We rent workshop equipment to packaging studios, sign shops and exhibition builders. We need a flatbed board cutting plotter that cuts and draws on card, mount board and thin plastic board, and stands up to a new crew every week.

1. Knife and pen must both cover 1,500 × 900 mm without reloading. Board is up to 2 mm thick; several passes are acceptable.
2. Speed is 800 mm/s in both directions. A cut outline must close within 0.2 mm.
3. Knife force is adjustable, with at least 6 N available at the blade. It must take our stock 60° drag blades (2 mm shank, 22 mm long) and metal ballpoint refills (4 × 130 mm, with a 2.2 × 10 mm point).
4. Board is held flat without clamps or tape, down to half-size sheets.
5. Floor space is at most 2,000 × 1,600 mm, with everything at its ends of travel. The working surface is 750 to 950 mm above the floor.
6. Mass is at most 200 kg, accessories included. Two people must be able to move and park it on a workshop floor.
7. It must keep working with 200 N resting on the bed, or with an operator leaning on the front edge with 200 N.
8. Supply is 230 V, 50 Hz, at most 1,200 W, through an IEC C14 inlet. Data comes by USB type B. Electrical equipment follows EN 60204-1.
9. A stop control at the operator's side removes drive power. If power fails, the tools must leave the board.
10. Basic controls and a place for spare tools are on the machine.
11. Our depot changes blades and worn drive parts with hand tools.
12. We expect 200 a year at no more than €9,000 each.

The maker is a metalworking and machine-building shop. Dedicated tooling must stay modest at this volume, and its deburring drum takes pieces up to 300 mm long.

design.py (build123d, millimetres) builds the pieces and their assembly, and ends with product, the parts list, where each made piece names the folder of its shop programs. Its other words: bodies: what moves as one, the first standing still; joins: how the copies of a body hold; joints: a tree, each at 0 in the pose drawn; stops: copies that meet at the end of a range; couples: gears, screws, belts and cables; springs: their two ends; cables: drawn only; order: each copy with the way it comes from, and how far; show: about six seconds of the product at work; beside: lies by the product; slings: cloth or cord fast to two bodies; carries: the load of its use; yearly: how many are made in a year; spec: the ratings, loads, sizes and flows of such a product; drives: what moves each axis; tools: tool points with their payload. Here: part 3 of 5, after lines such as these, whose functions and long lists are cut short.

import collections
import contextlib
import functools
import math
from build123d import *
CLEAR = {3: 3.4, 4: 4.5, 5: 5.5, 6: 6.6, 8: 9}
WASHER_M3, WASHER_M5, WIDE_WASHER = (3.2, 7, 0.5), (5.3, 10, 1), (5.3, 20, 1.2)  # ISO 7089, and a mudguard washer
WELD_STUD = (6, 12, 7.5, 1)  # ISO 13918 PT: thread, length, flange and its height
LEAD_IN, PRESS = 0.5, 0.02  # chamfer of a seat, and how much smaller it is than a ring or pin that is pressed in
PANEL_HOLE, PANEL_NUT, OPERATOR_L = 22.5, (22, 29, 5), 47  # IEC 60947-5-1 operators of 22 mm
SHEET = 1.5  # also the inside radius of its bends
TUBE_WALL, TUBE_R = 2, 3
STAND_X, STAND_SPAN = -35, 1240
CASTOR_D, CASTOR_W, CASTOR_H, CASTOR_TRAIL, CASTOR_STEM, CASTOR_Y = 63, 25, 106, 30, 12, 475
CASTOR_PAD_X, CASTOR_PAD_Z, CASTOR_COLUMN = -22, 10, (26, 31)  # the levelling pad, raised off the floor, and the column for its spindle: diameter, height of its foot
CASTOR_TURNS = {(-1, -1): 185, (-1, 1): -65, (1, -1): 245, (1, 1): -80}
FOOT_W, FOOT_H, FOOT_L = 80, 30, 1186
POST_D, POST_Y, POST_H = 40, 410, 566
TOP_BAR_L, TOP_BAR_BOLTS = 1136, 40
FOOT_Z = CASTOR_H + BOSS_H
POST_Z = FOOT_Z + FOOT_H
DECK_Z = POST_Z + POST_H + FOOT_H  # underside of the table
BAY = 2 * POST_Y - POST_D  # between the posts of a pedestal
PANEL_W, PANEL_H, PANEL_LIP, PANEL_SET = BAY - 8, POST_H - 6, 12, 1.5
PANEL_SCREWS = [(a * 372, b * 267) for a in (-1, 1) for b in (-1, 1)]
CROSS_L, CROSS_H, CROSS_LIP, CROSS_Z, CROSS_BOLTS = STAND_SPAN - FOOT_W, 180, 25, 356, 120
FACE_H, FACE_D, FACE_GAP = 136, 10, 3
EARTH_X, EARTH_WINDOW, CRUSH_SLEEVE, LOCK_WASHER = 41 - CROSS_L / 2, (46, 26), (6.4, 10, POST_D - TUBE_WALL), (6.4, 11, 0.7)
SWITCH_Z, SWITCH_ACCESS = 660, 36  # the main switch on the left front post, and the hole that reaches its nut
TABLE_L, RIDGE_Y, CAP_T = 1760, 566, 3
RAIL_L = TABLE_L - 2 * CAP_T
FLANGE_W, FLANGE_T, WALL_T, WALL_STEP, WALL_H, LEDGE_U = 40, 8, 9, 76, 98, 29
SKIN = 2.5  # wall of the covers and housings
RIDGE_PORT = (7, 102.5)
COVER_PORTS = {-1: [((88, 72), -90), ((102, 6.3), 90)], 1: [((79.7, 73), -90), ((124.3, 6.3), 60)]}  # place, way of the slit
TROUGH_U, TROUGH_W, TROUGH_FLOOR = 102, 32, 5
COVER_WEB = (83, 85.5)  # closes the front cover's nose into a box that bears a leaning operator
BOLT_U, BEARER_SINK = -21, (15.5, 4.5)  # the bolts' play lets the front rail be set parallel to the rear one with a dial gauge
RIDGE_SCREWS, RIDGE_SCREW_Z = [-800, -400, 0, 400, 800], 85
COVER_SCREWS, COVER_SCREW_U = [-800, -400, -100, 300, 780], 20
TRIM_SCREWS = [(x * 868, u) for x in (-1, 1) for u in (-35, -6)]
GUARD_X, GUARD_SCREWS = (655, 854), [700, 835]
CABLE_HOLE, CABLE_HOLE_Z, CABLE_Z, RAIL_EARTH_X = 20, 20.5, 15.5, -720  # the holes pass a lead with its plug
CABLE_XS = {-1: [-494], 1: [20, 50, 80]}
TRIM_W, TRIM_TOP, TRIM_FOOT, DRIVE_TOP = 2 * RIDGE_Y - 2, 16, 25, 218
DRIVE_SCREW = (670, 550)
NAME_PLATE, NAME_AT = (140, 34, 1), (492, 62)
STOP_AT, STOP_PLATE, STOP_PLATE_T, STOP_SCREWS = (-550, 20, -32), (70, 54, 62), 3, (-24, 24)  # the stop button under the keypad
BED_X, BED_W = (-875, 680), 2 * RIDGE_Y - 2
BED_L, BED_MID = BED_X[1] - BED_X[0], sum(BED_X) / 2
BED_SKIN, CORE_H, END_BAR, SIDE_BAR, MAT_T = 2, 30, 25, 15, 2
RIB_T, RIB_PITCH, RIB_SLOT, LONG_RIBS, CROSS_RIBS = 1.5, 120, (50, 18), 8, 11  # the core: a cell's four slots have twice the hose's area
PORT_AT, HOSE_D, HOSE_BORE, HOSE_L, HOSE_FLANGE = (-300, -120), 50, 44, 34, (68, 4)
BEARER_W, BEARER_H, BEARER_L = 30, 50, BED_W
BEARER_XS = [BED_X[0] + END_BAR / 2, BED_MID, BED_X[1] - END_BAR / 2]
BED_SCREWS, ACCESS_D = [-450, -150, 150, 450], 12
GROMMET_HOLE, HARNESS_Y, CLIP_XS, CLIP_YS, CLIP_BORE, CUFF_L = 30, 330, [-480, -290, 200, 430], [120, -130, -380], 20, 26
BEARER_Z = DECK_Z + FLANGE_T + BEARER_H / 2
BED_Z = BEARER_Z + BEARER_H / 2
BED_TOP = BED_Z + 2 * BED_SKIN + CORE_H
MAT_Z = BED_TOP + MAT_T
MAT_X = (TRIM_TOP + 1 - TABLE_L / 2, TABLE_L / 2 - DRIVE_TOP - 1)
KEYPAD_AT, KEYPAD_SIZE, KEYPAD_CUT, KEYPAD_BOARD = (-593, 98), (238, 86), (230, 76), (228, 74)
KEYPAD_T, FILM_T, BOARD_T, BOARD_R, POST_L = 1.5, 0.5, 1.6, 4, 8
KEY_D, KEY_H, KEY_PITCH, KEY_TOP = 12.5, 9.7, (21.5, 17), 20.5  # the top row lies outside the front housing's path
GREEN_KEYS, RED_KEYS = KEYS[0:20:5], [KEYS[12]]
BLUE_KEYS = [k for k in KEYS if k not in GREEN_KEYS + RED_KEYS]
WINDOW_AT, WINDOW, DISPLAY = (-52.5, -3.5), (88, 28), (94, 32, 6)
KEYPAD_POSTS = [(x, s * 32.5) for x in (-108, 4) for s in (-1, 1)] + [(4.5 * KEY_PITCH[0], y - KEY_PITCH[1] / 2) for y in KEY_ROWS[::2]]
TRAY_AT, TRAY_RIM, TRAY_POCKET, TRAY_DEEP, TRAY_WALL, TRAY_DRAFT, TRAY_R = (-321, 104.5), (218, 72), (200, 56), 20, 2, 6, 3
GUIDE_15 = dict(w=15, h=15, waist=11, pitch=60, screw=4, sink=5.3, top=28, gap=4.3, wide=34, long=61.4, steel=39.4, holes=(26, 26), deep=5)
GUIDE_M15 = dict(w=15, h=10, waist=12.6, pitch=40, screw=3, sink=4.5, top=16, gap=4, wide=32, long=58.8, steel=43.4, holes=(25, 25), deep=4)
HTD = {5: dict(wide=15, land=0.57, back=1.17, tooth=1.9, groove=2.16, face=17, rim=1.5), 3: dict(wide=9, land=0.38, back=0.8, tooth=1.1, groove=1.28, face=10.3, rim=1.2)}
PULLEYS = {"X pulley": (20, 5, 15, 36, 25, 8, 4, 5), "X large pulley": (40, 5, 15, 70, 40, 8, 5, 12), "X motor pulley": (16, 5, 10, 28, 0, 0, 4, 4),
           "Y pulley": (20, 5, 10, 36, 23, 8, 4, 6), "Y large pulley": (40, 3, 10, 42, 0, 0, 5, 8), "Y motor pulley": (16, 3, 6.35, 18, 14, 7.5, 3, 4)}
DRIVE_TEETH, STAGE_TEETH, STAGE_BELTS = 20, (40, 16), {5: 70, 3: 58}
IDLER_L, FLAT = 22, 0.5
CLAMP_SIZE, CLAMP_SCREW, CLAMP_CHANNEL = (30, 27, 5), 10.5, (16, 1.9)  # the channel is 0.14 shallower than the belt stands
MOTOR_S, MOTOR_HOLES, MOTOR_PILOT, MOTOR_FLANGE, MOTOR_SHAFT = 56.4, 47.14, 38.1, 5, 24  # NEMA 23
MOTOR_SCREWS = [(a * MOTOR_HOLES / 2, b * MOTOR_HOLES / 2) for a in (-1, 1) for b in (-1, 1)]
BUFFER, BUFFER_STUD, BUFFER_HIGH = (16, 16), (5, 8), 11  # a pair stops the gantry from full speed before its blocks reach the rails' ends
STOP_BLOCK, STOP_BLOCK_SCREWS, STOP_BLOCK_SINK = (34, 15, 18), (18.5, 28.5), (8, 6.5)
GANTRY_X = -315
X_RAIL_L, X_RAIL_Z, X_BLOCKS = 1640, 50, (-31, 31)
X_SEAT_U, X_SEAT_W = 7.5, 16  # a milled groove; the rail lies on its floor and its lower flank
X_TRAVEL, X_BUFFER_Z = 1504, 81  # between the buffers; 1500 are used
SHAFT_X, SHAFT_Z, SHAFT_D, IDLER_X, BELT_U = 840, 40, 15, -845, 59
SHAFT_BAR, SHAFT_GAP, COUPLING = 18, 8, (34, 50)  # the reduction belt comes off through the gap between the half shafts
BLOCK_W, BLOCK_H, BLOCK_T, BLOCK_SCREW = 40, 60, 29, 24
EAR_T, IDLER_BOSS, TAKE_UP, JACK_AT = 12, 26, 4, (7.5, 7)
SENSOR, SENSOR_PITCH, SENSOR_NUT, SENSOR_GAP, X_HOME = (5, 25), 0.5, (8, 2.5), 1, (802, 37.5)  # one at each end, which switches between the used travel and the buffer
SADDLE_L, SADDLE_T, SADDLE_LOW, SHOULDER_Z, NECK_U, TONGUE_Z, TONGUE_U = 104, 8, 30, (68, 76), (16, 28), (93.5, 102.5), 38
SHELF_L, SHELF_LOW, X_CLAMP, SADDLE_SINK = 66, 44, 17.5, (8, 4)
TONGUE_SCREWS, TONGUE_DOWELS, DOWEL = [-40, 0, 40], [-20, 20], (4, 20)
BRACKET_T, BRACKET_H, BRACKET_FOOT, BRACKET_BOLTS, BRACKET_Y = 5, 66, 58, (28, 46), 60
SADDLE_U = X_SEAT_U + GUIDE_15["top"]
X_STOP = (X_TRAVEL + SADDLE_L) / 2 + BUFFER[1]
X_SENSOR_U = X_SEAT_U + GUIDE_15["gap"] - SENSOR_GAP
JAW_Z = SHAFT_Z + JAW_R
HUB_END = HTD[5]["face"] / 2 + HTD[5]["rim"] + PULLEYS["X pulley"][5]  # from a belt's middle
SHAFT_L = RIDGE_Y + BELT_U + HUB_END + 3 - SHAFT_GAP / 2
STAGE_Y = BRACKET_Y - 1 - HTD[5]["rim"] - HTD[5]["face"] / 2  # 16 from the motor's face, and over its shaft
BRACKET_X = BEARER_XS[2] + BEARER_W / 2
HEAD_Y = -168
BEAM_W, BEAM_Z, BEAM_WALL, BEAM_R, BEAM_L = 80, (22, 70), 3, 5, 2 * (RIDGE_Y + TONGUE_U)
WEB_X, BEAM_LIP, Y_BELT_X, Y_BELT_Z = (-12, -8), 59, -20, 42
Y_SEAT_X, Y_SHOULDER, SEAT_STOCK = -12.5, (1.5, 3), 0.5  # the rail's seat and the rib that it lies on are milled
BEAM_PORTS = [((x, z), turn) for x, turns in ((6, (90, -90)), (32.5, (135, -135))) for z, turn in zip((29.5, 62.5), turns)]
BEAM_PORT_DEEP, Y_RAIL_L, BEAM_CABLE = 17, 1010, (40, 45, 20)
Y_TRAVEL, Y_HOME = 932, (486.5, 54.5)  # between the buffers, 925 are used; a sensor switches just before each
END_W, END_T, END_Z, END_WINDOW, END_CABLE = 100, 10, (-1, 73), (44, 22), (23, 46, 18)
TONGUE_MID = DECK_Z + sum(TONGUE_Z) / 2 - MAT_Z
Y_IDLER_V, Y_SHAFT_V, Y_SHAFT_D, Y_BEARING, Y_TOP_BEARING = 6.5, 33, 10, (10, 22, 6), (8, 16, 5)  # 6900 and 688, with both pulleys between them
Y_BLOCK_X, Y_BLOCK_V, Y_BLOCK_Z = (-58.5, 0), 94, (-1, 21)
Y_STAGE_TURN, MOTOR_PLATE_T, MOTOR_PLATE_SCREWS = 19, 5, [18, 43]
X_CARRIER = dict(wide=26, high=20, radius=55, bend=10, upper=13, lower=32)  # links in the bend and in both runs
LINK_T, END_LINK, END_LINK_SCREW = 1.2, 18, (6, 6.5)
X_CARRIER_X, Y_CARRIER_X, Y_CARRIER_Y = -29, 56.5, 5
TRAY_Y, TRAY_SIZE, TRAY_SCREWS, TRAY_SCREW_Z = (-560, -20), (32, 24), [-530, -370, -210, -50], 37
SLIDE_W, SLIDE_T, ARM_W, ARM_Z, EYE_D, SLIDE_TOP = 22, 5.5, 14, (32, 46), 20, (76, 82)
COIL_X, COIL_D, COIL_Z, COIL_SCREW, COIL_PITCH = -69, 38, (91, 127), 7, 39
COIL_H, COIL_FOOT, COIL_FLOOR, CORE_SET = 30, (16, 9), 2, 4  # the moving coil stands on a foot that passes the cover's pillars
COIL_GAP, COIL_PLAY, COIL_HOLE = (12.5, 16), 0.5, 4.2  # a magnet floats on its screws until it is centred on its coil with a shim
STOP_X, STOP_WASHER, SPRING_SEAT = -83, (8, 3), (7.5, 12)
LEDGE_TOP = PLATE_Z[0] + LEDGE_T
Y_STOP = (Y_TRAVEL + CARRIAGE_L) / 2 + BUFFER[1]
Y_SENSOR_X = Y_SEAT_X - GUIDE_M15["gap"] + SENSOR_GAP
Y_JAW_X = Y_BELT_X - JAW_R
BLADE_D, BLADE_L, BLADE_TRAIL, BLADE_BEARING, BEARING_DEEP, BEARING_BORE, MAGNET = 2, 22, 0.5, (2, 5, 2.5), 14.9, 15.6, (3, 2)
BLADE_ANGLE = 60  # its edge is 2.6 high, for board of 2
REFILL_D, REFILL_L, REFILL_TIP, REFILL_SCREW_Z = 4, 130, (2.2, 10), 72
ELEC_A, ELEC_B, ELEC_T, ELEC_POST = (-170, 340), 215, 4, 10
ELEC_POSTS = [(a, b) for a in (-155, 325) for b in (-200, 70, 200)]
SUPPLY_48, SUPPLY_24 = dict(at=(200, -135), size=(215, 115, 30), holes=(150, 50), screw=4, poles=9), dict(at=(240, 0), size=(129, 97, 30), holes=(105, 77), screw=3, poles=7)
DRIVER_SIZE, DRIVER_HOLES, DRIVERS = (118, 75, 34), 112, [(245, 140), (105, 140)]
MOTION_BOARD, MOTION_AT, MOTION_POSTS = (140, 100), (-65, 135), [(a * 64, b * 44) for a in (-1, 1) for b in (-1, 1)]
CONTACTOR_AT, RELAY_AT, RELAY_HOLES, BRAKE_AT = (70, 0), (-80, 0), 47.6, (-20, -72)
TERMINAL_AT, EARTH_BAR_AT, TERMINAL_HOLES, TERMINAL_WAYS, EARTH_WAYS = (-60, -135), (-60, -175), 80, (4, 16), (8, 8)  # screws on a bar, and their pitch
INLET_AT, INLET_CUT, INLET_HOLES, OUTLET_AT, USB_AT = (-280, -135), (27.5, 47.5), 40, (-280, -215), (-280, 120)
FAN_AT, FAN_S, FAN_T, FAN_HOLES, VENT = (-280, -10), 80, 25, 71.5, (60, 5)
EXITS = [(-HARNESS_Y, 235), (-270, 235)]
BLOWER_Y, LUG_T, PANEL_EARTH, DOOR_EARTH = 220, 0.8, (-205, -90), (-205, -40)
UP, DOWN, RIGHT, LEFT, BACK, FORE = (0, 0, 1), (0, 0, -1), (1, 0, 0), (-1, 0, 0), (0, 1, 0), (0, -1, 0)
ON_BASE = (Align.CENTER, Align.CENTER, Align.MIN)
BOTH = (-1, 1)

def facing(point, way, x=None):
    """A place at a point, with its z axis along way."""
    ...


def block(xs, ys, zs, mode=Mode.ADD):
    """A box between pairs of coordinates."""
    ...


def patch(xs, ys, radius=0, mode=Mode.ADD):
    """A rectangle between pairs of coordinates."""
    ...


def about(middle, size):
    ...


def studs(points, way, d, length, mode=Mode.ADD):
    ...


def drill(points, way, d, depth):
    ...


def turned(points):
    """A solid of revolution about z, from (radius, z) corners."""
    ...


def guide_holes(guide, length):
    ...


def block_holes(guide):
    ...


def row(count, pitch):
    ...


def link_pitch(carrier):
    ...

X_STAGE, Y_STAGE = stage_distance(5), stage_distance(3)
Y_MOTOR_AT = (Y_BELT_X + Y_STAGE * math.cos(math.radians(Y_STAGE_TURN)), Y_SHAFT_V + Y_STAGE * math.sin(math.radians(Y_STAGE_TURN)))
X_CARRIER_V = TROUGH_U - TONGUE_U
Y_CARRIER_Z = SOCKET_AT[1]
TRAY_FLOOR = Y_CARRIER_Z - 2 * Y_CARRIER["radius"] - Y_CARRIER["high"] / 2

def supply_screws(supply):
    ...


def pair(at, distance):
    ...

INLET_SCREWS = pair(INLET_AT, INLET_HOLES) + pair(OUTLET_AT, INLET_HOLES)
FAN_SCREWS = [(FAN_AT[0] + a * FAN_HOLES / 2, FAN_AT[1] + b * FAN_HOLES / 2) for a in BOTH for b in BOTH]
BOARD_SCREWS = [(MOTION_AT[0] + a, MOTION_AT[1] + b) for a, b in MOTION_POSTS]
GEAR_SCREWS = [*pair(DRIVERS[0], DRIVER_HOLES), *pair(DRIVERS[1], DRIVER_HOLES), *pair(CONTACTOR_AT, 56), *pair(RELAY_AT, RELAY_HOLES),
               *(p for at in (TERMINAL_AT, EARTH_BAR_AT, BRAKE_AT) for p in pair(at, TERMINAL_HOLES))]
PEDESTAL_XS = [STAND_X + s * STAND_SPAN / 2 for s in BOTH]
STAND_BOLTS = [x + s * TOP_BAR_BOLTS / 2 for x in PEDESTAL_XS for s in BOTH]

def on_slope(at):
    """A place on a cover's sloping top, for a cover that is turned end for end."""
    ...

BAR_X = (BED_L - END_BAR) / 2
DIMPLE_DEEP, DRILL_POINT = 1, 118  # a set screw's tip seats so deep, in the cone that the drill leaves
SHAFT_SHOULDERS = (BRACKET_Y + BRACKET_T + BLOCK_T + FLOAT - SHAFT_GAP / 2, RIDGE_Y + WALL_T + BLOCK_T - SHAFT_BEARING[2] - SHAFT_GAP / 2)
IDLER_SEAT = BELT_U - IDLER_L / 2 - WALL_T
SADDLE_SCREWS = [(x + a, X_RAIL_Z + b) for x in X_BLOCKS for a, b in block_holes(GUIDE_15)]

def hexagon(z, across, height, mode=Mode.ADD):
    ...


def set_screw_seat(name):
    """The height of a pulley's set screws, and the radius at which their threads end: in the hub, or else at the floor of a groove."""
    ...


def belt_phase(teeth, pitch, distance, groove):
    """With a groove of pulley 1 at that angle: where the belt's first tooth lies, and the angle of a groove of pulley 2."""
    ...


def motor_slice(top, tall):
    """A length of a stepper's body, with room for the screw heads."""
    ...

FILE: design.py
def motor_caps(length, hole, shaft):
    with BuildPart() as caps:
        block(about(0, MOTOR_S), about(0, MOTOR_S), (-MOTOR_FLANGE, 0))
        chamfer(caps.edges().filter_by(Axis.Z), 2)
        Cylinder(MOTOR_PILOT / 2, 1.6, align=ON_BASE)
        drill(MOTOR_SCREWS, DOWN, hole, MOTOR_FLANGE)
        drill([(0, 0, 1.6)], DOWN, shaft + 0.2, 5.6)
        add(motor_slice(14 - length, 14))
        block((-8, 8), (MOTOR_S / 2, MOTOR_S / 2 + 11), (1 - length, 13 - length))  # keyed socket for the lead
    return caps.part


def motor_stator(length):
    return motor_slice(-MOTOR_FLANGE, length - MOTOR_FLANGE - 14)


def motor_shaft(d):
    with BuildPart() as shaft:
        add(turned([(0, -3.8), (d / 2, -3.8), (d / 2, MOTOR_SHAFT - LEAD_IN), (d / 2 - LEAD_IN, MOTOR_SHAFT), (0, MOTOR_SHAFT)]))
        block((d / 2 - FLAT, d), (-d, d), (MOTOR_SHAFT - 19, MOTOR_SHAFT), Mode.SUBTRACT)
    return shaft.part


def carrier(size):
    """A jointed cable carrier. Its moving end is the origin; it runs toward -x, bends down and returns."""
    w, h, r, p = size["wide"] / 2, size["high"], size["radius"], link_pitch(size)
    centre = -END_LINK - size["upper"] * p
    pivots = [(-END_LINK - k * p, 0) for k in range(size["upper"])]
    pivots += [(centre - r * math.sin(k * math.pi / size["bend"]), r * math.cos(k * math.pi / size["bend"]) - r) for k in range(size["bend"])]
    pivots += [(centre + k * p, -2 * r) for k in range(size["lower"] + 1)]
    links = [Location(((a[0] + b[0]) / 2, (a[1] + b[1]) / 2), math.degrees(math.atan2(b[1] - a[1], b[0] - a[0]))) for a, b in zip(pivots, pivots[1:])]
    ends = [(x + END_LINK, z) for x, z in (pivots[0], pivots[-1])]
    with BuildPart() as chain:
        for layer, some in enumerate((links[0::2], links[1::2])):
            with BuildSketch() as cheeks:
                with Locations(*some):
                    RectangleRounded(p + 0.65 * h, h, 0.3 * h)
                for x, z in ends * layer:
                    patch((x - END_LINK - 0.2 * h, x), about(z, h))
                with Locations(*pivots):
                    Circle(2 - layer / 2, mode=Mode.SUBTRACT)
            for s in BOTH:
                extrude(Plane.XZ.offset(s * (w - LINK_T / 2 - layer * (LINK_T - 0.2))) * cheeks.sketch, LINK_T / 2, both=True)
        with BuildSketch() as bars:
            with Locations(*links):
                with GridLocations(0, h - LINK_T, 1, 2):
                    Rectangle(0.6 * p, LINK_T)
            for x, z in ends:
                patch((x - END_LINK + 2, x), (z - h / 2, z - h / 2 + LINK_T))
        extrude(Plane.XZ * bars.sketch, w - LINK_T + 0.2, both=True)
        drill([(x - END_LINK_SCREW[0], s * END_LINK_SCREW[1], z - h / 2) for x, z in ends for s in BOTH], UP, CLEAR[3], LINK_T)
    return chain.part


def make_coil_magnet():
    """Steel cup with the magnet; its closed end is z = 0."""
    high, (core, bore) = COIL_Z[1] - COIL_Z[0], COIL_GAP
    with BuildPart() as cup:
        add(turned([(0, 0), (0, CORE_SET - high), (core, CORE_SET - high), (core, -8), (bore, -8), (bore, -high), (COIL_D / 2, -high), (COIL_D / 2, 0)]))
        drill([(s * COIL_SCREW, 0) for s in BOTH], DOWN, 3, 6)
    return cup.part


def make_coil():
    """The moving winding, on its stud; it seats on z = 0."""
    inner, outer = COIL_GAP[0] + COIL_PLAY, COIL_GAP[1] - COIL_PLAY
    foot, low, floor = COIL_FOOT[0] / 2, COIL_FOOT[1], COIL_FOOT[1] + COIL_FLOOR
    return turned([(0, -6), (2, -6), (2, 0), (foot, 0), (foot, low), (outer, low), (outer, COIL_H), (inner, COIL_H), (inner, floor), (0, floor)])


STOP_L = ARM_Z[1] + STOP_WASHER[1] - LEDGE_TOP


def make_stop_screw():
    """Shoulder screw; its shoulder seats on z = 0."""
    with BuildPart() as piece:
        add(turned([(0, -6), (1.5, -6), (1.5, 0), (2, 0), (2, STOP_L), (3.5, STOP_L), (3.5, STOP_L + 3), (0, STOP_L + 3)]))
        hexagon(STOP_L + 3, 2, -2, Mode.SUBTRACT)
    return piece.part


def make_thumb_screw():
    with BuildPart() as piece:
        add(turned([(0, -8), (1.2, -8), (1.5, -7.7), (1.5, 0), (3, 0), (3, 5), (6, 5), (6, 7.5), (0, 7.5)]))
        with Locations((0, 0, 6.25)):
            with PolarLocations(6, 24):
                Box(0.6, 0.6, 2.5, rotation=(0, 0, 45), mode=Mode.SUBTRACT)
    return piece.part


def make_blade():
    """Carbide drag blade; its tip is on z = 0 and trails the axis."""
    r = BLADE_D / 2
    with BuildPart() as blade:
        add(turned([(0, 0), (r, 0), (r, BLADE_L - 0.8), (0.3, BLADE_L), (0, BLADE_L)]))
        with BuildSketch(Plane.XZ):  # the edge and its back
            Polygon((-BLADE_TRAIL, 0), (2, (2 + BLADE_TRAIL) * math.tan(math.radians(BLADE_ANGLE))), (2, -1), (-2, -1), (-2, 4), align=None)
        extrude(amount=2, both=True, mode=Mode.SUBTRACT)
        for s in BOTH:  # both bevels
            with BuildSketch(Plane.YZ):
                Polygon((s * 0.03, -0.1), (s * 1.2, 5), (s * 1.2, -0.1), align=None)
            extrude(amount=2, both=True, mode=Mode.SUBTRACT)
    return blade.part


def make_refill():
    tip, shoulder = REFILL_TIP[0] / 2, REFILL_TIP[1]
    return turned([(0, 0), (0.4, 0), (tip, 3), (tip, shoulder), (REFILL_D / 2, shoulder), (REFILL_D / 2, REFILL_L), (0, REFILL_L)])


def make_head_socket():
    """M8 round socket; its collar seats on z = 0."""
    return turned([(0, -10), (4, -10), (4, 0), (5.5, 0), (5.5, 3), (4, 3), (4, 11), (0, 11)])


def make_key():
    with BuildPart() as key:
        Box(6, 6, 4, align=ON_BASE)
        add(turned([(0, 4), (1.7, 4), (1.7, 6), (KEY_D / 2, 6), (KEY_D / 2, KEY_H - 0.6), (KEY_D / 2 - 1, KEY_H), (0, KEY_H)]))
    return key.part


def make_display():
    with BuildPart() as display:
        Box(*DISPLAY, align=ON_BASE)
    return display.part


def power_supply(supply):
    """Its screw terminals lie on a step at -x."""
    long, wide, high = supply["size"]
    with BuildPart() as case:
        Box(long, wide, high, align=ON_BASE)
        block((-long / 2, 17 - long / 2), about(0, wide), (8, high), Mode.SUBTRACT)
        with Locations((8 - long / 2, 0, 14)):
            with GridLocations(0, 9.5, 1, supply["poles"]):
                Box(12, 8, 12)
        with Locations((10, 0, high)):
            with GridLocations(0, 8, 1, 9):
                Box(long / 2, 3, 3, mode=Mode.SUBTRACT)
        drill([(a - supply["at"][0], b - supply["at"][1]) for a, b in supply_screws(supply)], UP, supply["screw"], 5)
    return case.part


def footed(size, holes, base):
    """A case on a base plate 3 thick with two screw holes."""
    with BuildPart() as case:
        Box(*size, align=ON_BASE)
        Box(base, size[1], 3, align=ON_BASE)
        drill(pair((0, 0), holes), UP, CLEAR[4], 3)
    return case.part


def make_stepper_driver():
    long, wide, high = DRIVER_SIZE
    with BuildPart() as driver:
        add(footed((long - 16, wide - 20, high), DRIVER_HOLES, long + 2))
        for xs, s in (((-15, 15), 1), ((10, 30), -1), ((-40, -10), -1)):  # plugs: motor, supply, step and direction
            block(xs, (s * (wide / 2 - 10), s * wide / 2), (10, 26))
        with Locations((0, 0, high)):
            with GridLocations(0, 7, 1, 6):
                Box(long - 24, 3, 8, mode=Mode.SUBTRACT)
    return driver.part


def make_contactor():
    with BuildPart() as contactor:
        add(footed((45, 58, 34), 56, 66))
        block(about(0, 45), about(0, 30), (34, 50))
    return contactor.part


def make_blower_relay():
    with BuildPart() as relay:
        add(footed((60, 45, 23), RELAY_HOLES, 60))
        for s in BOTH:
            block((s * 19, s * 30), (-5, 5), (3, 23), Mode.SUBTRACT)
    return relay.part


def make_terminal_block():
    """Two bars side by side, for live and neutral; each joins its four screws."""
    with BuildPart() as strip:
        add(footed((70, 22, 18), TERMINAL_HOLES, 90))
        drill([(x, y, 18) for x in row(*TERMINAL_WAYS) for y in (-6, 6)], DOWN, 6, 4)
    return strip.part


def make_earth_bar():
    """One brass bar, with a screw for each lead."""
    with BuildPart() as bar:
        add(footed((70, 10, 18), TERMINAL_HOLES, 90))
        drill([(x, 0, 18) for x in row(*EARTH_WAYS)], DOWN, 6, 4)
    return bar.part


def make_brake_clamp():
    """Its resistor lies under the fins, and its two terminals on the step."""
    with BuildPart() as clamp:
        add(footed((70, 50, 28), TERMINAL_HOLES, 90))
        block(about(0, 70), (-25, -13), (18, 28), Mode.SUBTRACT)
        with Locations((0, 6, 28)):
            with GridLocations(0, 7, 1, 5):
                Box(70, 3, 10, mode=Mode.SUBTRACT)
    return clamp.part


def mains_fitting(depth):
    """Its flange seats on z = 0, outside the panel."""
    with BuildPart() as body:
        block(about(0, 31), about(0, 51.5), (0, 3))
        block(about(0, 50), about(0, 10), (0, 3))
        with BuildSketch():
            RectangleRounded(INLET_CUT[0] - 0.4, INLET_CUT[1] - 0.4, 2)
        extrude(amount=-depth)
        block(about(0, 24), (-22, -5), (-15, 3), Mode.SUBTRACT)
        drill(pair((0, 0), INLET_HOLES), UP, CLEAR[3], 3)
    return body.part


def make_mains_inlet():
    with BuildPart() as inlet:
        add(mains_fitting(24))
        block(about(0, 24), (8, 18), (3, 4.5))  # the fuse drawer
    return inlet.part


def make_blower_outlet():
    return mains_fitting(24)


def round_fitting(front, behind):
    """A part for a 22 mm panel hole, from its outline in front of the panel."""
    return turned([(0, -behind), (11, -behind), (11, 0), *front])


def make_usb_socket():
    with BuildPart() as socket:
        add(round_fitting([(13, 0), (13, 2), (0, 2)], 24))
        block(about(0, 8.5), about(0, 7.8), (-8, 2), Mode.SUBTRACT)
    return socket.part


def make_stop_body():
    with BuildPart() as body:
        add(round_fitting([(14.75, 0), (14.75, 11), (0, 11)], OPERATOR_L))
        drill([(0, 0, 11)], DOWN, 14.2, 12)
    return body.part


def make_main_switch():
    with BuildPart() as switch:
        add(round_fitting([(15, 0), (15, 10), (12, 13), (0, 13)], OPERATOR_L))
        block(about(0, 28), about(0, 7), (13, 26))  # the handle
    return switch.part


def make_stop_head():
    return turned([(0, 6), (7, 6), (7, 20), (15, 27), (15, 35), (11, 39), (0, 39)])


def make_fan():
    with BuildPart() as fan:
        with BuildSketch():
            RectangleRounded(FAN_S, FAN_S, 4)
            Circle(38.2, mode=Mode.SUBTRACT)
        extrude(amount=FAN_T)
        corners = [(a * FAN_HOLES / 2, b * FAN_HOLES / 2, 0) for a in BOTH for b in BOTH]
        drill(corners, UP, 4.3, FAN_T)
        Cylinder(17.5, 23, align=ON_BASE)
        for size in ((78, 4), (4, 78)):
            Box(*size, 3, align=ON_BASE)
        with Locations((0, 0, 14)):
            with PolarLocations(26, 7):
                Box(20, 20, 1.2, rotation=(40, 0, 0))
    return fan.part


def make_earth_lug():
    with BuildPart() as lug:
        Cylinder(6, LUG_T, align=ON_BASE)
        block((-2.5, 2.5), (-20, 0), (0, LUG_T))
        block((-2.5, 2.5), (-20, -10), (0, 5))
        Hole(3.2)
    return lug.part


BLOWER_INLET, BLOWER_BOX = (-45, -150, 45), (0, -30, 235)


def make_blower():
    """Side-channel blower on its foot: motor toward -y, impeller ring toward +y, and two silencers below the motor."""
    with BuildPart() as blower:
        block((-100, 100), (-110, 50), (0, 6))
        for x in (-45, 45):
            studs([(x, -120, 45)], BACK, 82, 180)
            studs([(x, -150, 45)], BACK, HOSE_D, 30)
            drill([(x, -150, 45)], BACK, HOSE_BORE, 28)
        with Locations(facing((0, 50, 130), BACK)):
            add(turned([(0, 0), (105, 0), (122, 15), (122, 55), (105, 70), (70, 70), (55, 58), (0, 58)]))
            add(turned([(0, -170), (55, -170), (65, -160), (65, 0), (0, 0)]))
        block((-40, 40), (-70, 10), (185, BLOWER_BOX[2]))
        studs([(BLOWER_INLET[0] - 30, -95, BLOWER_INLET[2])], LEFT, 32, 45)  # vacuum relief valve
    return blower.part


def make_buffer():
    """It seats on z = 0, on its stud."""
    r, (d, length) = BUFFER[0] / 2, BUFFER_STUD
    return turned([(0, -length), (d / 2, -length), (d / 2, 0), (r, 0), (r, BUFFER[1] - 0.5), (r - 0.5, BUFFER[1]), (0, BUFFER[1])])


# ==== Putting it together: each call places copies and adds their step to the order of assembly
# Set screws, jack screws and all screws of the drives, the gantry and the head that have no lock nut go in with medium thread locker.

PLACES, BODIES, JOINS, ORDER = collections.defaultdict(list), collections.defaultdict(list, frame=[]), [], [[]]
SCREW_KINDS = {"Cap": "ISO4762", "Button": "ISO7380", "Countersunk": "ISO10642", "Set": "ISO4026"}


def spot(frame, point=(0, 0, 0)):
    return tuple(round(v, 3) for v in (frame * Pos(*point)).position)


def aim(frame, way):
    return tuple(round(v, 5) for v in (frame * Pos(*way)).position - frame.position)


def screw_size(name):
    kind, _, size = name.split()
    return SCREW_KINDS[kind], *map(int, size[1:].split("x"))


def place(name, places, body="frame"):
    new = [f"{name}-{len(PLACES[name]) + k + 1}" for k in range(len(places))]
    PLACES[name] += places
    BODIES[body] += new
    return new


def step(copies, way=UP, travel=60):
    ORDER[-1].append({"put": list(copies), "from": way, "travel": travel})


def reach_in(way, travel):
    """The last step's pieces are first brought in from the side."""
    last = ORDER[-1].pop()
    ORDER[-1].append({"put": last["put"], "path": [[v * last["travel"] for v in last["from"]], [v * travel for v in way]]})


def join(copies, other, kind):
    JOINS.extend([copy, other, kind] for copy in copies)


def fit(name, places, way=UP, travel=60, body="frame", to=None, by=None):
    step(new := place(name, places, body), way, travel)
    if to:
        join(new, to, by)
    return new


def fasten(name, frame, points, way, body="frame", to=None, by=None, travel=None):
    """Screws, nuts and the like at points of a frame; their z axes look along way, and they come from there."""
    travel = travel or (screw_size(name)[2] + 2 if name.split()[0] in SCREW_KINDS else 20)
    return fit(name, [frame * facing(p, way) for p in points], aim(frame, way), travel, body, to, by)


def wind(name, places, body="frame"):
    # A long belt is wound round its pulleys; an endless one is looped over its large pulley before the motor comes
    ORDER[-1].extend({"put": [copy], "in_place": "wound"} for copy in place(name, places, body))

@contextlib.contextmanager
def group(name, way=UP, travel=100):
    ORDER.append([])
    yield
    steps = ORDER.pop()
    ORDER[-1].append({"group": name, "steps": steps})
    step(["@" + name], way, travel)


def fit_bearing(name, at, way, seat_body, shaft_body, housing=None, shaft=None, travel=25):
    """One ring is pressed, into the housing or onto the shaft; the other is a sliding fit."""
    outer, inner = place(name + " outer ring", [at], seat_body), place(name + " inner ring", [at], shaft_body)
    step(outer + inner, way, travel)
    join(outer if housing else inner, housing or shaft, "press")


def fit_pulley(name, at, way, body, sunk, travel=35):
    """One set screw sits on the shaft's flat or in its dimple, the other on its round."""
    _, _, bore, _, _, _, d, length = PULLEYS[name]
    fit(name, [at], way, travel, body)
    for out, deep in ((RIGHT, sunk), (BACK, 0)):
        fasten(f"Set screw M{d}x{length}", at, [(*[(bore / 2 - deep + length) * v for v in out[:2]], set_screw_seat(name)[0])], out, body, travel=20)


def fit_stop(at, body):
    fit("Stop block", [at], aim(at, UP), 40, body)
    fasten("Cap screw M4x16", at, [(x, 0, STOP_BLOCK[2] - STOP_BLOCK_SINK[1]) for x in STOP_BLOCK_SCREWS], UP, body)
    fasten("Buffer", at, [(0, 0, BUFFER_HIGH)], LEFT, body, travel=10)


def fit_guide(name, guide, length, at, places, screw_name, body, mover, way, travel):
    """A rail and its screws; the blocks then run on from its end."""
    fit(name + " rail", [at], aim(at, UP), 40, body)
    fasten(screw_name, at, [(x, 0, guide["h"] - guide["sink"]) for x in guide_holes(guide, length)], UP, body)
    for x in places:
        fit(name + " block", [at * Pos(x, 0, 0)], way, travel, mover)


def fit_motor(name, at, shaft_at, body, rotor, travel):
    step(place(name + " caps", [at], body) + place(name + " stator", [at], body) + place(name + " shaft", [shaft_at], rotor), aim(at, DOWN), travel)


def fit_idler(at, body, wheel):
    step(place("Idler sleeve", [at * Pos(0, 0, -IDLER_L / 2)], body) + place("Idler", [at], wheel), aim(at, UP), 30)


def fit_clamps(frame, middle, body):
    """frame lies on the jaw, with x along the belt."""
    fit("Belt clamp", [frame * Pos(s * middle, 0, 0) for s in BOTH], aim(frame, UP), 15, body)
    fasten("Button screw M3x12", frame, [(a * middle, b * CLAMP_SCREW, CLAMP_SIZE[2]) for a in BOTH for b in BOTH], UP, body)


def fit_lug(frame, grip, turn, side=None, on_top="Nut M6"):
    """A lock washer, an earth lug and what clamps them, from z = grip of the frame."""
    lug = frame * Location((0, 0, grip + LOCK_WASHER[2]), (0, 0, turn))
    for name, z in (("Lock washer", -LOCK_WASHER[2]), ("Earth lug", 0), (on_top, LUG_T)):
        fit(name, [lug * Pos(0, 0, z)], aim(frame, UP), 45)
        if side:
            reach_in(side, 60)
    return lug


def fit_earth(frame, bolt, grip, turn, side=None):
    """An earth bolt whose head seats on the frame's z = 0."""
    fasten(bolt, frame, [(0, 0, 0)], DOWN)
    return fit_lug(frame, grip, turn, side)


def fit_earth_stud(frame, panel):
    """Welded on before the panel is coated, and masked."""
    fit("Weld stud", [frame], aim(frame, UP), 15, to=panel, by="weld")
    return fit_lug(frame, WELD_STUD[3], 0)


def motor_turn(pitch, distance, groove, wanted):
    """The angle of a motor pulley's groove in its belt's frame, nearest to the one wanted."""
    angle, tooth = belt_phase(STAGE_TEETH, pitch, distance, groove)[1], 360 / STAGE_TEETH[1]
    return angle + tooth * round((wanted - angle) / tooth)


SIDES = {-1: "front", 1: "rear"}
PEDESTAL = {s: Location((x, 0, 0), (0, 0, 90 + 90 * s)) for s, x in zip(BOTH, PEDESTAL_XS)}  # the outer face is toward -x
PANEL = facing((PANEL_SET - FOOT_W / 2, 0, POST_Z + POST_H / 2), RIGHT, BACK)
HALF_TURN = Rot(0, 0, 180)
CABINET = PEDESTAL[-1] * HALF_TURN * PANEL
CROSS = {s: Location((STAND_X, 0, CROSS_Z), (0, 0, 90 + 90 * s)) * facing((0, FACE_D - POST_Y - POST_D / 2, 0), BACK, RIGHT) for s in BOTH}
RAIL = {s: Location((0, s * RIDGE_Y, DECK_Z), (0, 0, 90 - 90 * s)) for s in BOTH}
KEYPAD = RAIL[-1] * on_slope(KEYPAD_AT)
GANTRY = Pos(GANTRY_X, 0, MAT_Z)
REAR_END = GANTRY * Pos(0, BEAM_L / 2, 0)
FRONT_END = GANTRY * Pos(0, -BEAM_L / 2, 0)
HEAD = GANTRY * Pos(0, HEAD_Y, 0)
WORLD = Location()
X_AXLE_Z = DECK_Z + SHAFT_Z
X_BELT_C, Y_BELT_C = SHAFT_X - IDLER_X, BEAM_L + Y_SHAFT_V + Y_IDLER_V
X_MOTOR = facing((SHAFT_X - X_STAGE, BRACKET_Y + BRACKET_T, X_AXLE_Z), FORE, DOWN)
Y_MOTOR = REAR_END * facing((*Y_MOTOR_AT, END_Z[1] + MOTOR_PLATE_T), DOWN, LEFT)
X_CHAIN = REAR_END * Pos(X_CARRIER_X, X_CARRIER_V, Y_BLOCK_Z[1] + X_CARRIER["high"] / 2)
Y_CHAIN = HEAD * Location((Y_CARRIER_X, Y_CARRIER_Y, Y_CARRIER_Z), (0, 0, 90))
STOP_BRACKET = RAIL[-1] * Pos(-STOP_AT[0], STOP_AT[1], 0)
STOP_BUTTON = STOP_BRACKET * facing((0, 0, STOP_AT[2]), BACK)
MAIN_SWITCH = PEDESTAL[-1] * facing((0, -POST_Y - POST_D / 2, SWITCH_Z), FORE, UP)
BLOWER = Pos(BED_MID + PORT_AT[0] - BLOWER_INLET[0], BLOWER_Y, 0)
LUGS = {}


def build_pedestal(side):
    """MIG welded and powder coated as one."""
    at = PEDESTAL[side]
    foot, = fit("Foot", [at * Pos(0, 0, FOOT_Z + FOOT_H / 2)])
    fit("Castor boss", [at * Pos(0, s * CASTOR_Y, CASTOR_H) for s in BOTH], DOWN, 30, to=foot, by="weld")
    posts = [fit("Earth post" if s == side == -1 else "Post", [at * Pos(0, s * POST_Y, POST_Z)], to=foot, by="weld")[0] for s in BOTH]
    bar, = fit("Top bar", [at * Pos(0, 0, DECK_Z - FOOT_H / 2)])
    join(posts, bar, "weld")
    for s in BOTH:
        for tube, length, z in ((foot, FOOT_L, FOOT_Z + FOOT_H / 2), (bar, TOP_BAR_L, DECK_Z - FOOT_H / 2)):
            fit("Tube cap", [at * facing((0, s * length / 2, z), (0, s, 0), RIGHT)], aim(at, (0, s, 0)), 10, to=tube, by="weld")
    for face, ends in ((WORLD, posts), (HALF_TURN, posts[::-1]))[:2 if side < 0 else 1]:
        for turn, post in zip((WORLD, HALF_TURN), ends):
            fit("Panel strip", [at * face * PANEL * turn * Pos(-BAY / 2, 0, SHEET)], aim(at * face, LEFT), 20, to=post, by="weld")
    for s, post in zip(BOTH, posts):
        fasten("Rivet nut M6", at, [(FOOT_W / 2, s * POST_Y, CROSS_Z + b * CROSS_BOLTS / 2) for b in BOTH], RIGHT, to=post, by="crimp")
    fasten("Rivet nut M8", at, [(a * TOP_BAR_BOLTS / 2, s * (RIDGE_Y + BOLT_U), DECK_Z) for a in BOTH for s in BOTH], UP, to=bar, by="crimp")
    for s in BOTH:
        swivel = Location((PEDESTAL_XS[side > 0], s * CASTOR_Y, CASTOR_H), (0, 0, CASTOR_TURNS[side, s]))
        wheel = swivel * facing((CASTOR_TRAIL, 0, CASTOR_D / 2 - CASTOR_H), BACK)
        pad = swivel * Pos(CASTOR_PAD_X, 0, CASTOR_PAD_Z - CASTOR_H)
        step(place("Castor head", [swivel]) + place("Castor fork", [swivel]) + place("Castor wheel", [wheel]) + place("Castor pad", [pad]), DOWN, 30)


def build_stand():
    build_pedestal(-1)
    stud = PEDESTAL[-1] * facing((0, -POST_Y - POST_D / 2, CROSS_Z), BACK, RIGHT)
    fit("Crush sleeve", [stud * Pos(0, 0, TUBE_WALL)], BACK, 75)
    reach_in(LEFT, 60)
    LUGS["post"] = fit_earth(stud, "Button screw M6x50", POST_D, 180, LEFT)
    fit("Main switch", [MAIN_SWITCH], FORE, 50)
    fasten("Panel nut", MAIN_SWITCH, [(0, 0, -TUBE_WALL)], DOWN, travel=75)
    reach_in(LEFT, 60)
    for s, at in CROSS.items():
        with group(SIDES[s] + " cross member", RIGHT, 30):
            member, = fit("Cross member", [at])
            fit("Cross face", [at * Pos(0, 0, -FACE_D)], aim(at, DOWN), 20, to=member, by="weld")
            LUGS[s] = fit_earth(at * Pos(EARTH_X, 0, -FACE_D), "Button screw M6x12", SHEET, 90)
    with group("right pedestal", RIGHT, 30):
        build_pedestal(1)
    for s, at in CROSS.items():
        tab, (x, z) = at * facing((SHEET - CROSS_L / 2, CROSS_BOLTS / 2, POST_D / 2 - FACE_D), RIGHT, UP), (CROSS_L / 2 - SHEET, POST_D / 2 - FACE_D)
        fit("Earth lug", [tab * HALF_TURN], aim(at, RIGHT), 20)
        reach_in(aim(at, UP), 40)
        LUGS[s, "tab"] = tab * HALF_TURN
        for points, way in (([(LUG_T - x, CROSS_BOLTS / 2, z), (-x, -CROSS_BOLTS / 2, z)], RIGHT), ([(x, b * CROSS_BOLTS / 2, z) for b in BOTH], LEFT)):
            fasten("Button screw M6x16", at, points, way)
            reach_in(aim(at, UP), 40)


def build_cabinet():
    at, floor = CABINET, ELEC_POST + ELEC_T
    inward, outward = aim(at, UP), aim(at, DOWN)
    with group("cabinet", outward, 90):
        panel, = fit("Inner panel", [at])
        fit("Standoff M4x10", [at * Pos(*p, 0) for p in ELEC_POSTS], outward, 15, to=panel, by="press")
        fasten("Grommet", at, EXITS, DOWN, travel=10)
        for name, p in (("Mains inlet", INLET_AT), ("Blower outlet", OUTLET_AT), ("USB socket", USB_AT)):
            fit(name, [at * facing(p, DOWN, LEFT)], outward, 30)
        fasten("Panel nut", at, [(*USB_AT, SHEET)], UP, travel=30)
        fasten("Button screw M3x8", at, [(*p, -3) for p in INLET_SCREWS], DOWN)
        fasten("Nut M3", at, [(*p, SHEET) for p in INLET_SCREWS], UP)
        LUGS["panel"] = fit_earth_stud(at * Pos(*PANEL_EARTH, SHEET), panel)
        fit("Fan", [at * Pos(*FAN_AT, SHEET)], inward, 30)
        fasten("Button screw M4x30", at, FAN_SCREWS, DOWN)
        fasten("Nut M4", at, [(*p, SHEET + FAN_T) for p in FAN_SCREWS], UP)
        with group("electrics", inward, 30):
            plate, = fit("Electrical plate", [at * Pos(0, 0, ELEC_POST)])
            fit("Standoff M3x8", [at * Pos(*p, ELEC_POST) for p in BOARD_SCREWS], outward, 15, to=plate, by="press")
            for name, supply in (("Motor supply", SUPPLY_48), ("Logic supply", SUPPLY_24)):
                fit(name, [at * Pos(*supply["at"], floor)], inward, 30)
                fasten(f"Button screw M{supply['screw']}x8", at, [(*p, ELEC_POST) for p in supply_screws(supply)], DOWN)
            for name, points in (("Stepper driver", DRIVERS), ("Contactor", [CONTACTOR_AT]), ("Blower relay", [RELAY_AT]), ("Brake clamp", [BRAKE_AT]),
                                 ("Terminal block", [TERMINAL_AT]), ("Earth bar", [EARTH_BAR_AT])):
                fit(name, [at * Pos(*p, floor) for p in points], inward, 30)
            fasten("Button screw M4x8", at, [(*p, floor + 3) for p in GEAR_SCREWS], UP)
            fit("Motion board", [at * Pos(*MOTION_AT, ELEC_POST + POST_L)], inward, 30)
            fasten("Button screw M3x6", at, [(*p, ELEC_POST + POST_L + BOARD_T) for p in BOARD_SCREWS], UP)
        fasten("Button screw M4x8", at, [(*p, floor) for p in ELEC_POSTS], UP)
    fasten("Button screw M4x6", at, PANEL_SCREWS, DOWN)


def build_deck():
    for s, at in RAIL.items():
        fit(SIDES[s].title() + " profile", [at])
        fasten("Cap screw M8x25", at, [(s * x, BOLT_U, FLANGE_T) for x in STAND_BOLTS], UP)
        fasten("Profile grommet", at, [(s * x, 0, CABLE_HOLE_Z) for x in CABLE_XS[s]], FORE, travel=15)
        fit("Ridge strip", [at])
        fasten("Countersunk screw M4x8", at, [(x, 0, RIDGE_SCREW_Z) for x in RIDGE_SCREWS], FORE)
    LUGS["table"] = fit_lug(RAIL[1] * Pos(RAIL_EARTH_X, BOLT_U, 0), FLANGE_T, 0, on_top="Button screw M6x8")
    for k, x in enumerate(BEARER_XS):
        at = Pos(x, 0, BEARER_Z)
        with group(f"bearer {k + 1}", UP, 120):
            bearer, = fit("Motor bearer" if k == 2 else "Bearer", [at])
            fasten("Rivet nut M8", at, [(0, s * (RIDGE_Y + BOLT_U), -BEARER_H / 2) for s in BOTH], DOWN, to=bearer, by="crimp")
            if k == 2:
                fasten("Rivet nut M6", at, [(BEARER_W / 2, BRACKET_Y + y, 0) for y in BRACKET_BOLTS], RIGHT, to=bearer, by="crimp")
            for s in BOTH if k else ():
                fasten("Grommet", at, [(s * BEARER_W / 2, HARNESS_Y, 0)], (s, 0, 0), travel=10)
    fasten("Button screw M8x20", WORLD, [(x, s * (RIDGE_Y + BOLT_U), DECK_Z + BEARER_SINK[1]) for x in BEARER_XS for s in BOTH], DOWN)
    fasten("Home sensor", RAIL[1], [(s * X_HOME[0], X_SENSOR_U, X_HOME[1]) for s in BOTH], FORE)
    fasten("Sensor nut", RAIL[1], [(s * X_HOME[0], 0, X_HOME[1]) for s in BOTH], FORE)


def build_bed():
    """Bonded with epoxy on a flat table."""
    core = Pos(BED_MID, 0, BED_Z + BED_SKIN + CORE_H / 2)
    with group("vacuum table", UP, 120):
        skin, = fit("Bottom skin", [Pos(BED_MID, 0, BED_Z)])
        ends = fit("End bar", [core * Pos(s * BAR_X, 0, 0) for s in BOTH])
        parts = fit("Side bar", [core * Pos(0, s * (BED_W - SIDE_BAR) / 2, 0) for s in BOTH])
        parts += fit("Long rib", [core * facing((0, y, 0), FORE, RIGHT) for y in row(LONG_RIBS, RIB_PITCH)])
        for bar in ends:
            join(parts, bar, "glue")
        parts += ends + fit("Cross rib", [core * facing((x, 0, 0), LEFT, BACK) for x in row(CROSS_RIBS, RIB_PITCH)])
        top, = fit("Top skin", [Pos(BED_MID, 0, BED_TOP - BED_SKIN)])
        join(parts, skin, "glue")
        join(parts, top, "glue")
        port, = fasten("Suction port", WORLD, [(BED_MID + PORT_AT[0], PORT_AT[1], BED_Z)], DOWN, to=skin, by="glue")
        clips = [facing((x, HARNESS_Y, BED_Z), DOWN, RIGHT) for x in CLIP_XS] + [facing((CABLE_XS[-1][0], y, BED_Z), DOWN, BACK) for y in CLIP_YS]
        fit("Cable clip", clips, DOWN, 20, to=skin, by="glue")
    fasten("Hose cuff", WORLD, [(BED_MID + PORT_AT[0], PORT_AT[1], BED_Z - HOSE_L + CUFF_L)], DOWN, to=port, by="clamp", travel=30)
    fasten("Cap screw M6x16", WORLD, [(x, y, BED_Z - TUBE_WALL) for x in BEARER_XS[::2] for y in BED_SCREWS], DOWN, travel=70)
    fit("Mat", [Pos(sum(MAT_X) / 2, 0, BED_TOP)], to=top, by="glue")  # taped round its edge only, so that the holes stay open


def fit_half_shaft(side):
    """Its bearings are pressed on at the bench; it then slides in through the wall, and two washers hold the outer ring in its block."""
    at, out, inward = RAIL[side] * Pos(side * SHAFT_X, WALL_T, SHAFT_Z), (0, side, 0), (0, -side, 0)
    with group(SIDES[side] + " half shaft", out, SHAFT_L):
        shaft, = fit("Half shaft", [facing((SHAFT_X, side * SHAFT_GAP / 2, X_AXLE_Z), out, UP)], body="x shaft")
        fit_bearing("Shaft bearing", at * facing((0, BLOCK_T, 0), FORE), out, "frame", "x shaft", shaft=shaft, travel=60)
        fit("Bearing block", [at], inward, SHAFT_L)
        if side > 0:
            fit_bearing("Shaft bearing", facing((SHAFT_X, SHAFT_SHOULDERS[0] + SHAFT_GAP / 2, X_AXLE_Z), FORE), inward, "frame", "x shaft", shaft=shaft, travel=100)
    fasten("Wide washer", at, [(0, BLOCK_T, s * BLOCK_SCREW) for s in BOTH], BACK)
    fasten("Cap screw M5x40", at, [(0, BLOCK_T + WIDE_WASHER[2], s * BLOCK_SCREW) for s in BOTH], BACK)
    return shaft


def build_x_axis():
    for s, at in RAIL.items():
        rail = at * facing((0, X_SEAT_U, X_RAIL_Z), BACK, (s, 0, 0))
        fit_guide("X", GUIDE_15, X_RAIL_L, rail, [GANTRY_X + x for x in X_BLOCKS[::-1]], "Cap screw M4x16", "frame", "gantry", LEFT, 640)
        for end in BOTH:
            fit_stop(at * facing((s * end * X_STOP, WALL_T, X_BUFFER_Z), BACK, (s * end, 0, 0)), "frame")
    fit("Motor bracket", [Pos(BRACKET_X, BRACKET_Y, X_AXLE_Z)], RIGHT, 20)
    fasten("Cap screw M6x16", WORLD, [(BRACKET_X + BRACKET_T, BRACKET_Y + y, BEARER_Z) for y in BRACKET_BOLTS], RIGHT)
    middle = Pos(SHAFT_X, BRACKET_Y + BRACKET_T, X_AXLE_Z)
    fit("Bearing block", [middle], BACK, 60)
    fasten("Washer M5", middle, [(0, BLOCK_T, s * BLOCK_SCREW) for s in BOTH], BACK)
    fasten("Cap screw M5x35", middle, [(0, BLOCK_T + WASHER_M5[2], s * BLOCK_SCREW) for s in BOTH], BACK)
    rear = fit_half_shaft(1)
    fit_pulley("X large pulley", facing((SHAFT_X, STAGE_Y - HUB_END, X_AXLE_Z), BACK, UP), FORE, "x shaft", DIMPLE_DEEP, 60)
    wind("X stage belt", [facing((SHAFT_X, STAGE_Y - HTD[5]["wide"] / 2, X_AXLE_Z), BACK, LEFT)])
    turn = math.radians(motor_turn(5, X_STAGE, 90, 90))
    flat = (-math.cos(turn), 0, math.sin(turn))
    with group("x motor", BACK, 40):
        fit_motor("X motor", X_MOTOR, facing(spot(X_MOTOR), FORE, flat), "frame", "x rotor", 30)
        fit_pulley("X motor pulley", facing((SHAFT_X - X_STAGE, BRACKET_Y - 1, X_AXLE_Z), FORE, flat), FORE, "x rotor", FLAT)
    fasten("Button screw M4x10", X_MOTOR, [(*p, BRACKET_T) for p in MOTOR_SCREWS], UP)
    coupling, = fit("Coupling", [facing((SHAFT_X, 0, X_AXLE_Z), BACK, RIGHT)], FORE, 30, "x shaft")
    join([rear, fit_half_shaft(-1)], coupling, "clamp")
    for s, at in RAIL.items():
        out = (0, s, 0)
        fasten("Shaft spacer", at, [(s * SHAFT_X, WALL_T + BLOCK_T, SHAFT_Z)], BACK, "x shaft", travel=45)
        fit_pulley("X pulley", at * facing((s * SHAFT_X, BELT_U + HUB_END, SHAFT_Z), FORE, UP), out, "x shaft", DIMPLE_DEEP)
        idler = at * Pos(s * IDLER_X, WALL_T, SHAFT_Z)
        fit("Idler bracket", [idler], out, 40)
        fasten("Cap screw M5x20", idler, [(0, EAR_T, b * BLOCK_SCREW) for b in BOTH], BACK)
        fasten("Button screw M5x50", at, [(s * (-X_RAIL_L / 2 - 50), WALL_T + JACK_AT[0], SHAFT_Z + JACK_AT[1])], (-s, 0, 0))
        fit_idler(idler * facing((0, BELT_U - WALL_T, 0), BACK, UP), "frame", SIDES[s] + " idler")
        fasten("Cap screw M8x35", idler, [(0, IDLER_SEAT + IDLER_L, 0)], BACK)
        saddle = at * Pos(s * GANTRY_X, 0, 0)
        fit("Saddle", [saddle], out, 70, "gantry")
        fasten("Cap screw M4x8", saddle, [(x, SADDLE_U + SADDLE_T - SADDLE_SINK[1], z) for x, z in SADDLE_SCREWS], BACK, "gantry", travel=14)
        wind("X belt", [facing((SHAFT_X, s * (RIDGE_Y + BELT_U) - HTD[5]["wide"] / 2, X_AXLE_Z), BACK, LEFT)])
        fit_clamps(saddle * Pos(0, BELT_U, JAW_Z), X_CLAMP, "gantry")


def build_covers():
    for s, at in RAIL.items():
        with group(SIDES[s] + " cover", (0, s, 0), 90):
            fit(SIDES[s].title() + " cover", [at])
            wall = TROUGH_U - TROUGH_W / 2 - SKIN if s > 0 else COVER_WEB[0]
            fasten("Trough grommet", at, [(s * x, wall, CABLE_HOLE_Z) for x in CABLE_XS[s]], FORE, travel=10)
        fasten("Button screw M4x8", at, [(s * x, COVER_SCREW_U, 0) for x in COVER_SCREWS], DOWN)
        for end in BOTH:
            fit(SIDES[s].title() + " cap", [at * facing((end * (RAIL_L + CAP_T) / 2 - CAP_T / 2, 0, 0), RIGHT, BACK)], aim(at, (end, 0, 0)), 10)
            fasten("Button screw M4x12", at, [(end * TABLE_L / 2, *p) for p in (RIDGE_PORT, *(p for p, _ in COVER_PORTS[s]))], (end, 0, 0))
    trim, = fit("End trim", [Location((-TABLE_L / 2, 0, DECK_Z), (0, 0, 180))], LEFT, 30)
    fit("Name plate", [facing((-TABLE_L / 2, NAME_AT[0], DECK_Z + NAME_AT[1]), LEFT, FORE)], LEFT, 10, to=trim, by="glue")
    with group("stop button", DOWN, 30):
        fit("Stop bracket", [STOP_BRACKET])
        step(place("Stop button", [STOP_BUTTON]) + place("Stop button head", [STOP_BUTTON]), FORE, 50)
        fasten("Panel nut", STOP_BUTTON, [(0, 0, -STOP_PLATE_T)], DOWN, travel=50)
    fasten("Button screw M4x10", STOP_BRACKET, [(x, BOLT_U - STOP_AT[1], -STOP_PLATE_T) for x in STOP_SCREWS], DOWN)
    fit("Drive cover", [Pos(TABLE_L / 2, 0, DECK_Z)], RIGHT, DRIVE_TOP + 5)
    fasten("Button screw M4x10", WORLD, [(DRIVE_SCREW[0], s * DRIVE_SCREW[1], BED_TOP + SHEET) for s in BOTH], UP)
    fit("Drive guard", [Pos(sum(GUARD_X) / 2, 0, DECK_Z - SHEET)], DOWN, 20)
    fasten("Button screw M4x8", WORLD, [(x, s * (RIDGE_Y + u), DECK_Z - SHEET) for x, u in TRIM_SCREWS + [(x, BOLT_U) for x in GUARD_SCREWS] for s in BOTH], DOWN)
    normal, level = aim(KEYPAD, UP), KEYPAD_T - POST_L
    with group("keypad", normal, 20):
        plate, = fit("Keypad plate", [KEYPAD])
        fit("Standoff M3x8", [KEYPAD * facing((*p, KEYPAD_T), DOWN) for p in KEYPAD_POSTS], normal, 10, to=plate, by="press")
        with group("keypad board", aim(KEYPAD, DOWN), 15):
            board, = fit("Keypad board", [KEYPAD * Pos(0, 0, level - BOARD_T)])
            for name, points in (("Blue key", BLUE_KEYS), ("Green key", GREEN_KEYS), ("Red key", RED_KEYS), ("Display", [WINDOW_AT])):
                fit(name, [KEYPAD * Pos(*p, level) for p in points], normal, 10, to=board, by="solder")
        fasten("Button screw M3x6", KEYPAD, [(*p, level - BOARD_T) for p in KEYPAD_POSTS], DOWN)
        fit("Keypad film", [KEYPAD * Pos(0, 0, KEYPAD_T)], normal, 10, to=plate, by="glue")
    join([plate], "Front cover-1", "glue")  # on double-sided tape, from which the keypad is peeled to reach its board
    fit("Tool tray", [RAIL[-1] * on_slope(TRAY_AT)], normal, 30, to="Front cover-1", by="glue")
    for s, at in PEDESTAL.items():
        with group("door" if s < 0 else "right panel", aim(at, LEFT), 20):
            panel, = fit("Outer panel", [at * PANEL])
            if s < 0:
                LUGS["door"] = fit_earth_stud(at * PANEL * Pos(-DOOR_EARTH[0], DOOR_EARTH[1], SHEET), panel)
        fasten("Button screw M4x6", at * PANEL, PANEL_SCREWS, DOWN)


def build_beam():
    with group("beam", UP, 100):
        fit("Beam", [GANTRY], body="gantry")
        fasten("Home sensor", GANTRY, [(Y_SENSOR_X, s * Y_HOME[0], Y_HOME[1]) for s in BOTH], RIGHT, "gantry", travel=60)
        fasten("Sensor nut", GANTRY, [(WEB_X[0], s * Y_HOME[0], Y_HOME[1]) for s in BOTH], LEFT, "gantry", travel=8)
        rail = GANTRY * facing((Y_SEAT_X, 0, Y_BELT_Z), LEFT, BACK)
        fit_guide("Y", GUIDE_M15, Y_RAIL_L, rail, [HEAD_Y], "Cap screw M3x10", "gantry", "head", FORE, 480)
        for s in BOTH:
            fit_stop(GANTRY * facing((Y_SEAT_X, s * Y_STOP, Y_BELT_Z), LEFT, (0, s, 0)), "gantry")
        fasten("Beam grommet", GANTRY, [(BEAM_W / 2, *BEAM_CABLE[:2])], RIGHT, "gantry", travel=10)
        fit("Y carriage", [HEAD], LEFT, 20, "head")
        fasten("Cap screw M3x10", HEAD, [(Y_JAW_X, y, Y_BELT_Z + z) for y, z in block_holes(GUIDE_M15)], LEFT, "head")
        fit("Carrier shelf", [GANTRY * Pos(BEAM_W / 2, TRAY_Y[0], TRAY_FLOOR - SHEET)], RIGHT, 20, "gantry")
        fasten("Button screw M3x6", GANTRY, [(BEAM_W / 2 + SHEET, y, TRAY_SCREW_Z) for y in TRAY_SCREWS], RIGHT, "gantry")
        for s, at in ((-1, FRONT_END * Pos(0, -END_T, 0)), (1, REAR_END)):
            fit(SIDES[s].title() + " end plate", [at], (0, s, 0), 20, "gantry")
            fasten("Cap screw M5x25", GANTRY, [(x, s * (BEAM_L / 2 + END_T), z) for (x, z), _ in BEAM_PORTS], (0, s, 0), "gantry")
        fasten("Plate grommet", REAR_END, [(END_CABLE[0], END_T, END_CABLE[1])], BACK, "gantry", travel=15)
    for s in BOTH:
        face = s * (BEAM_L / 2 + END_T)
        fit("Shim", [GANTRY * facing((0, s * BEAM_L / 2, TONGUE_MID), (0, -s, 0), RIGHT)], RIGHT, 110, "gantry")
        fit("Dowel", [GANTRY * facing((x, face, TONGUE_MID), (0, -s, 0)) for x in TONGUE_DOWELS], (0, s, 0), 25, "gantry", f"Saddle-{1 + (s > 0)}", "press")
        fasten("Cap screw M4x20", GANTRY, [(x, face, TONGUE_MID) for x in TONGUE_SCREWS], (0, s, 0), "gantry")


Y_STAGE_Z = Y_BELT_Z + HTD[5]["face"] / 2 + HTD[5]["rim"] + HTD[3]["rim"] + HTD[3]["face"] / 2
Y_HUB_Z = Y_STAGE_Z + HTD[3]["face"] / 2 + HTD[3]["rim"] + PULLEYS["Y motor pulley"][5]
